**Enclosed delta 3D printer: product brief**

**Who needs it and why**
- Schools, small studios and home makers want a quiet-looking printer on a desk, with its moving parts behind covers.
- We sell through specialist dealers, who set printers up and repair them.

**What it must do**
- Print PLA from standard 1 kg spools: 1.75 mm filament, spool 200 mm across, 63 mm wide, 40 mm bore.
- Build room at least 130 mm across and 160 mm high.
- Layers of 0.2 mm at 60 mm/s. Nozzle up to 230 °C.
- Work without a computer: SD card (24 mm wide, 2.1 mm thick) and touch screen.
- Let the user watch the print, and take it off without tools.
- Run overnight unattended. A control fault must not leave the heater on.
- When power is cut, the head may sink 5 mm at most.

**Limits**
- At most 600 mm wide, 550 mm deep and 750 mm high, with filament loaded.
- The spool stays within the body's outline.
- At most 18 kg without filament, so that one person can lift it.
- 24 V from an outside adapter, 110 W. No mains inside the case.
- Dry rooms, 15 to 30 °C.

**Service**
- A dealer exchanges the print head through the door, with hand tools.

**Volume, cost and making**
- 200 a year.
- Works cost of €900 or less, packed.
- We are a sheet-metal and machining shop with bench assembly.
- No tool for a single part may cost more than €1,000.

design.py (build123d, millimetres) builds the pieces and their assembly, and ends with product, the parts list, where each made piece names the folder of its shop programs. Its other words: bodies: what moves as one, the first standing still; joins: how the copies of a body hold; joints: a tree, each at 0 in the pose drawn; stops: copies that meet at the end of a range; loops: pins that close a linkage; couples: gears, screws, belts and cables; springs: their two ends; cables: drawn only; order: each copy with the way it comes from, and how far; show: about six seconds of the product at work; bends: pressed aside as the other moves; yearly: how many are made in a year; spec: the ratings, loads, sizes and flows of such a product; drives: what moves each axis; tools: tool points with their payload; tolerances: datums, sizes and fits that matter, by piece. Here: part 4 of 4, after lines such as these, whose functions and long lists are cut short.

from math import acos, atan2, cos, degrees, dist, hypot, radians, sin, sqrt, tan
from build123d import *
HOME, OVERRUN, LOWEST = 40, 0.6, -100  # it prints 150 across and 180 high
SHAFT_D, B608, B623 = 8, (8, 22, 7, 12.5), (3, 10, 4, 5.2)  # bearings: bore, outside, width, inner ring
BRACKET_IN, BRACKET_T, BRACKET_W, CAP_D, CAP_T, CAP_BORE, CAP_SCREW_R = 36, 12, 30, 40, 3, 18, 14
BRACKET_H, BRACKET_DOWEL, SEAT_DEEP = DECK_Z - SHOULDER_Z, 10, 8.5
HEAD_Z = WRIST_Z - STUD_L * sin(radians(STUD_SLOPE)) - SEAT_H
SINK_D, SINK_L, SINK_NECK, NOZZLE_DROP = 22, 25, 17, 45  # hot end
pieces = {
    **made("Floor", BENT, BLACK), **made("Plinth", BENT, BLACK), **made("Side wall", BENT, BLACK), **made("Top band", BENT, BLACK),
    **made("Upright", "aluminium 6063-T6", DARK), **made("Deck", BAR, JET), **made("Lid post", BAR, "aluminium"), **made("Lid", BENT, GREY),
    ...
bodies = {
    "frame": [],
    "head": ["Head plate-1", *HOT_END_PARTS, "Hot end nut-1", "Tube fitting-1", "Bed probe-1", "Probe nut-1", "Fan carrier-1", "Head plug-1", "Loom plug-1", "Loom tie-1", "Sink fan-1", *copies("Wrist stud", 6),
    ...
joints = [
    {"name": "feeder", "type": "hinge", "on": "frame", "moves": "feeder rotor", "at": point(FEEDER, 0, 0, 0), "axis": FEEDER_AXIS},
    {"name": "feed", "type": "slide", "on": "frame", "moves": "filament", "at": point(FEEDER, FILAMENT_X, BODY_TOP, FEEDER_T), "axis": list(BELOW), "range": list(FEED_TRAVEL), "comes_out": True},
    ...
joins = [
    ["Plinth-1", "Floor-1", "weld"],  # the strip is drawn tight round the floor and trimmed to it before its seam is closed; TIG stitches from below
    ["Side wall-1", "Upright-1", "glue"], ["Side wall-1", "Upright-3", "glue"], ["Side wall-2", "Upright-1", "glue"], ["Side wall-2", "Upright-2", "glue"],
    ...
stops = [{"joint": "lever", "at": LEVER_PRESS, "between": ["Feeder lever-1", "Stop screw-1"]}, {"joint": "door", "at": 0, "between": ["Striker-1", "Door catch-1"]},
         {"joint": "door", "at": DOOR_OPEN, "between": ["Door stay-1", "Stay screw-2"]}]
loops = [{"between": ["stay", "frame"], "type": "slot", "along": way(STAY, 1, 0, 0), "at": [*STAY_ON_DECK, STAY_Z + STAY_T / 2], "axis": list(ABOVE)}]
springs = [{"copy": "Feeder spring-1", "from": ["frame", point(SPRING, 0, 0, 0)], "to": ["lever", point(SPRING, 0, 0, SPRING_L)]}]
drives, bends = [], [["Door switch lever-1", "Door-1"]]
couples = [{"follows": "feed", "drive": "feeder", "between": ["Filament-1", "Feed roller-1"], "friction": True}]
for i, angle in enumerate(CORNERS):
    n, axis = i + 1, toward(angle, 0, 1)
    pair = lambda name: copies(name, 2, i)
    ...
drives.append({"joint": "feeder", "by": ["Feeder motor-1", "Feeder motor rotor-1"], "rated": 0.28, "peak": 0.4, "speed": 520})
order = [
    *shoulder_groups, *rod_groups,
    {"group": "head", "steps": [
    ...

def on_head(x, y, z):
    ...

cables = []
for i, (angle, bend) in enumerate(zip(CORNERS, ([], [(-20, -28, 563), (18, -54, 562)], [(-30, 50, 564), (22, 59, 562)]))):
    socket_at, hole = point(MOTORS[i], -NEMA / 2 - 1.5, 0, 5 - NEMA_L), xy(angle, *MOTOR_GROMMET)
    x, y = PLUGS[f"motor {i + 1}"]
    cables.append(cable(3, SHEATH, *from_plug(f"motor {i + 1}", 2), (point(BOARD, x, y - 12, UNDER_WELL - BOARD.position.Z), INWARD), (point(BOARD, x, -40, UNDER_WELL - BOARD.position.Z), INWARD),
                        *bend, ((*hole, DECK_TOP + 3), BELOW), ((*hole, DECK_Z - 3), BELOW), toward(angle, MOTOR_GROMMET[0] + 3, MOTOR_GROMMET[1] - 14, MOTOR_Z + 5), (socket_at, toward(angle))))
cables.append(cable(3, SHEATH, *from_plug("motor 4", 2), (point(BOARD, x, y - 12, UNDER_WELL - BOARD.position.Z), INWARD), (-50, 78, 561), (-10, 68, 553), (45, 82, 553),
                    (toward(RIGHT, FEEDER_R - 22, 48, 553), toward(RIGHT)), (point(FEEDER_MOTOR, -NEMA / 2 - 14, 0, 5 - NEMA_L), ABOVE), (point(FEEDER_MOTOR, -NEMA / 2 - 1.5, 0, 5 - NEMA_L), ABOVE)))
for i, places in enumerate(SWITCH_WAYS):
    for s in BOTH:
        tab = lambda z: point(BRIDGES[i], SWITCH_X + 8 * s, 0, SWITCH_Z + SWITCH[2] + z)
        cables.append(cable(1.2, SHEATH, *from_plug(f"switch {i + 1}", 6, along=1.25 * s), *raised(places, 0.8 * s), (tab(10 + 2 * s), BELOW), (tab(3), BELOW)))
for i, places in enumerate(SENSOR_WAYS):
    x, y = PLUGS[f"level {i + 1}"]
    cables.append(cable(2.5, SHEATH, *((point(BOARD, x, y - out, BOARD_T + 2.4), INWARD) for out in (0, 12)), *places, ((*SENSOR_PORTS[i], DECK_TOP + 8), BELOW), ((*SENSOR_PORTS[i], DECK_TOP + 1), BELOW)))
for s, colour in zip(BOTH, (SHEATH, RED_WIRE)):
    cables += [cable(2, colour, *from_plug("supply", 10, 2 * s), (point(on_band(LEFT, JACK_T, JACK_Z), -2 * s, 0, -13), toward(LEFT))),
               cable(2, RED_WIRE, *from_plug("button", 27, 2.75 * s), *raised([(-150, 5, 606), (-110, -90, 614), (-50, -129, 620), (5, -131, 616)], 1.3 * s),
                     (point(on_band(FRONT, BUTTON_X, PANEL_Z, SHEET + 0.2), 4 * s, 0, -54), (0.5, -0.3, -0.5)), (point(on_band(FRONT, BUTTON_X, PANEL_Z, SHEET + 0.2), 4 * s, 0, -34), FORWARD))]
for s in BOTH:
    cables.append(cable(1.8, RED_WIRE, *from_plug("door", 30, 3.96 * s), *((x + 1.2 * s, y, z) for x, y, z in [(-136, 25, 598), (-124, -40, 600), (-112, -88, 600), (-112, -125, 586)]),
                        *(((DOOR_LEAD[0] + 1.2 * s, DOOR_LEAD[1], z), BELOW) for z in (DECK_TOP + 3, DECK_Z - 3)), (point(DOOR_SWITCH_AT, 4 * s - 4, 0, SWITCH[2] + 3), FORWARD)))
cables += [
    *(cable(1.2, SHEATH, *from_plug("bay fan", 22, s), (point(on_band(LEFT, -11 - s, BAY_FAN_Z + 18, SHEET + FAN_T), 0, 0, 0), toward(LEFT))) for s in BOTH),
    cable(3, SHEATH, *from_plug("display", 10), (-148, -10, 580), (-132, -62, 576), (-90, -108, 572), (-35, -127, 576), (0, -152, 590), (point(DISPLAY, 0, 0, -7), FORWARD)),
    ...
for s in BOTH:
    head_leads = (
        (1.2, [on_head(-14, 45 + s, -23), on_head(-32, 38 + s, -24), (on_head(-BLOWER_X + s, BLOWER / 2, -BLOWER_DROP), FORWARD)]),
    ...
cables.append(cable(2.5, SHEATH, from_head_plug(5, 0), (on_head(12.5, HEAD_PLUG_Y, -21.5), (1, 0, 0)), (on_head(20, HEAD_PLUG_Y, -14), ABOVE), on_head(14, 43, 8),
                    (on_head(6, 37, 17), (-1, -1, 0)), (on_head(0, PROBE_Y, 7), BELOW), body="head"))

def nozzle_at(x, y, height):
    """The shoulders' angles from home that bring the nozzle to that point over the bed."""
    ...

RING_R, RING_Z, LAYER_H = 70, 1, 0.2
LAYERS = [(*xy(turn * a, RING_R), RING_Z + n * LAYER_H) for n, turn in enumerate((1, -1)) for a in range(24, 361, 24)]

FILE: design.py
show = [  # the arms have current only while the door is shut
    {"move": nozzle_at(0, 0, 120), "seconds": 0.9},
    {"move": nozzle_at(RING_R, 0, RING_Z), "seconds": 0.9},
    *({"move": {**nozzle_at(*p), "feeder": 10 * k, "spool": 0.6 * k}, "seconds": 0.1, "steady": True} for k, p in enumerate(LAYERS, 1)),
    {"move": {f"shoulder {n}": HOME for n in (1, 2, 3)}, "seconds": 1},
    {"move": {"shoulder 1": 0, "shoulder 2": 0, "shoulder 3": 0}, "seconds": 1},
    {"move": {"door": 90}, "seconds": 0.8},
    {"move": {"door": 0}, "seconds": 0.8},
]

product = {
    "name": "Enclosed rotary delta 3D printer",
    "yearly": 200,
    "pieces": pieces,
    "bodies": bodies,
    "joins": joins,
    "joints": joints,
    "loops": loops,
    "couples": couples,
    "bends": bends,
    "stops": stops,
    "springs": springs,
    "drives": drives,
    "tools": [{"on": "Nozzle-1", "at": [0, 0, HEAD_Z - NOZZLE_DROP], "payload_kg": 0.2}],  # the drag of tube and loom
    # 24 V, 4.5 A: an external adapter, through the supply socket, the 5 A fuse and the power button, which also cuts the drives and the heater.
    # 5 V, 0.4 A: converter U2, for the display and the level sensors. 3.3 V, 0.1 A: regulator U3, for the processor and the card.
    # Arm motors 1 to 3 and the feeder motor: DRV8825 modules A1 to A4, 1.5 A a phase, four-core leads of 0.34 mm2 from J3 to J6.
    # Door switch: the 24 V supply of A1 to A4 runs out and back through J19 and its contact, which is closed only while the door is shut.
    # Heater (1.7 A; Q2 regulates it, and Q5 cuts its supply if it overheats or the processor stops), part blowers (Q3), sink fan (Q4), thermistor and bed probe:
    # the eleven-core loom from J7, clipped to the wall and tied to the head's mast. Bay fan: J8, always on.
    # Home switches, normally closed: two wires each from J9 to J11. Level sensors: three-core leads from J16 to J18. Display: serial lead from J12. Card board: ribbon from J13.
    # Only leads of one kind share a plug: supply JST VH 2, door switch VH 3, button Mini-Fit Jr, motors XH 4, home switches XH 2, bay fan PH 2, level sensors PH 3, display PH 4, card PH 8, head Micro-Fit.
    # The 4 mm PTFE tube leads the filament from the feeder to the hot end, with no bend under 45 radius.
    "cables": cables,
    "tolerances": {"Shoulder shaft": {"general": "ISO 2768-mK", "features": [{"at": [SHAFT_D / 2, 0, 0], "size": "h6", "ra": 0.8}]},
                   "Shoulder bracket": {"general": "ISO 2768-mK", "datums": [[5, BRACKET_H, BRACKET_T / 2], [0, BRACKET_H / 2, BRACKET_T]],
                                        "features": [{"at": [B608[1] / 2, 0, BRACKET_T - SEAT_DEEP / 2], "size": "H7", "position": 0.05, "ra": 1.6}]}},
    "order": order,
    "show": show,
    "spec": {"size": [513, 468, 665], "grams": 15000, "volts": 24, "watts": 110,  # the mass is an estimate
             "hot": {"Heater cartridge-1": 250, "Heater block-1": 230, "Nozzle-1": 230, "Heat sink-1": 50},
             "flows": [{"of": "filament", "in": on_head(0, 0, SINK_NECK - 8), "out": on_head(0, 0, 0.5 - NOZZLE_DROP), "bore": 0.4}]},
}
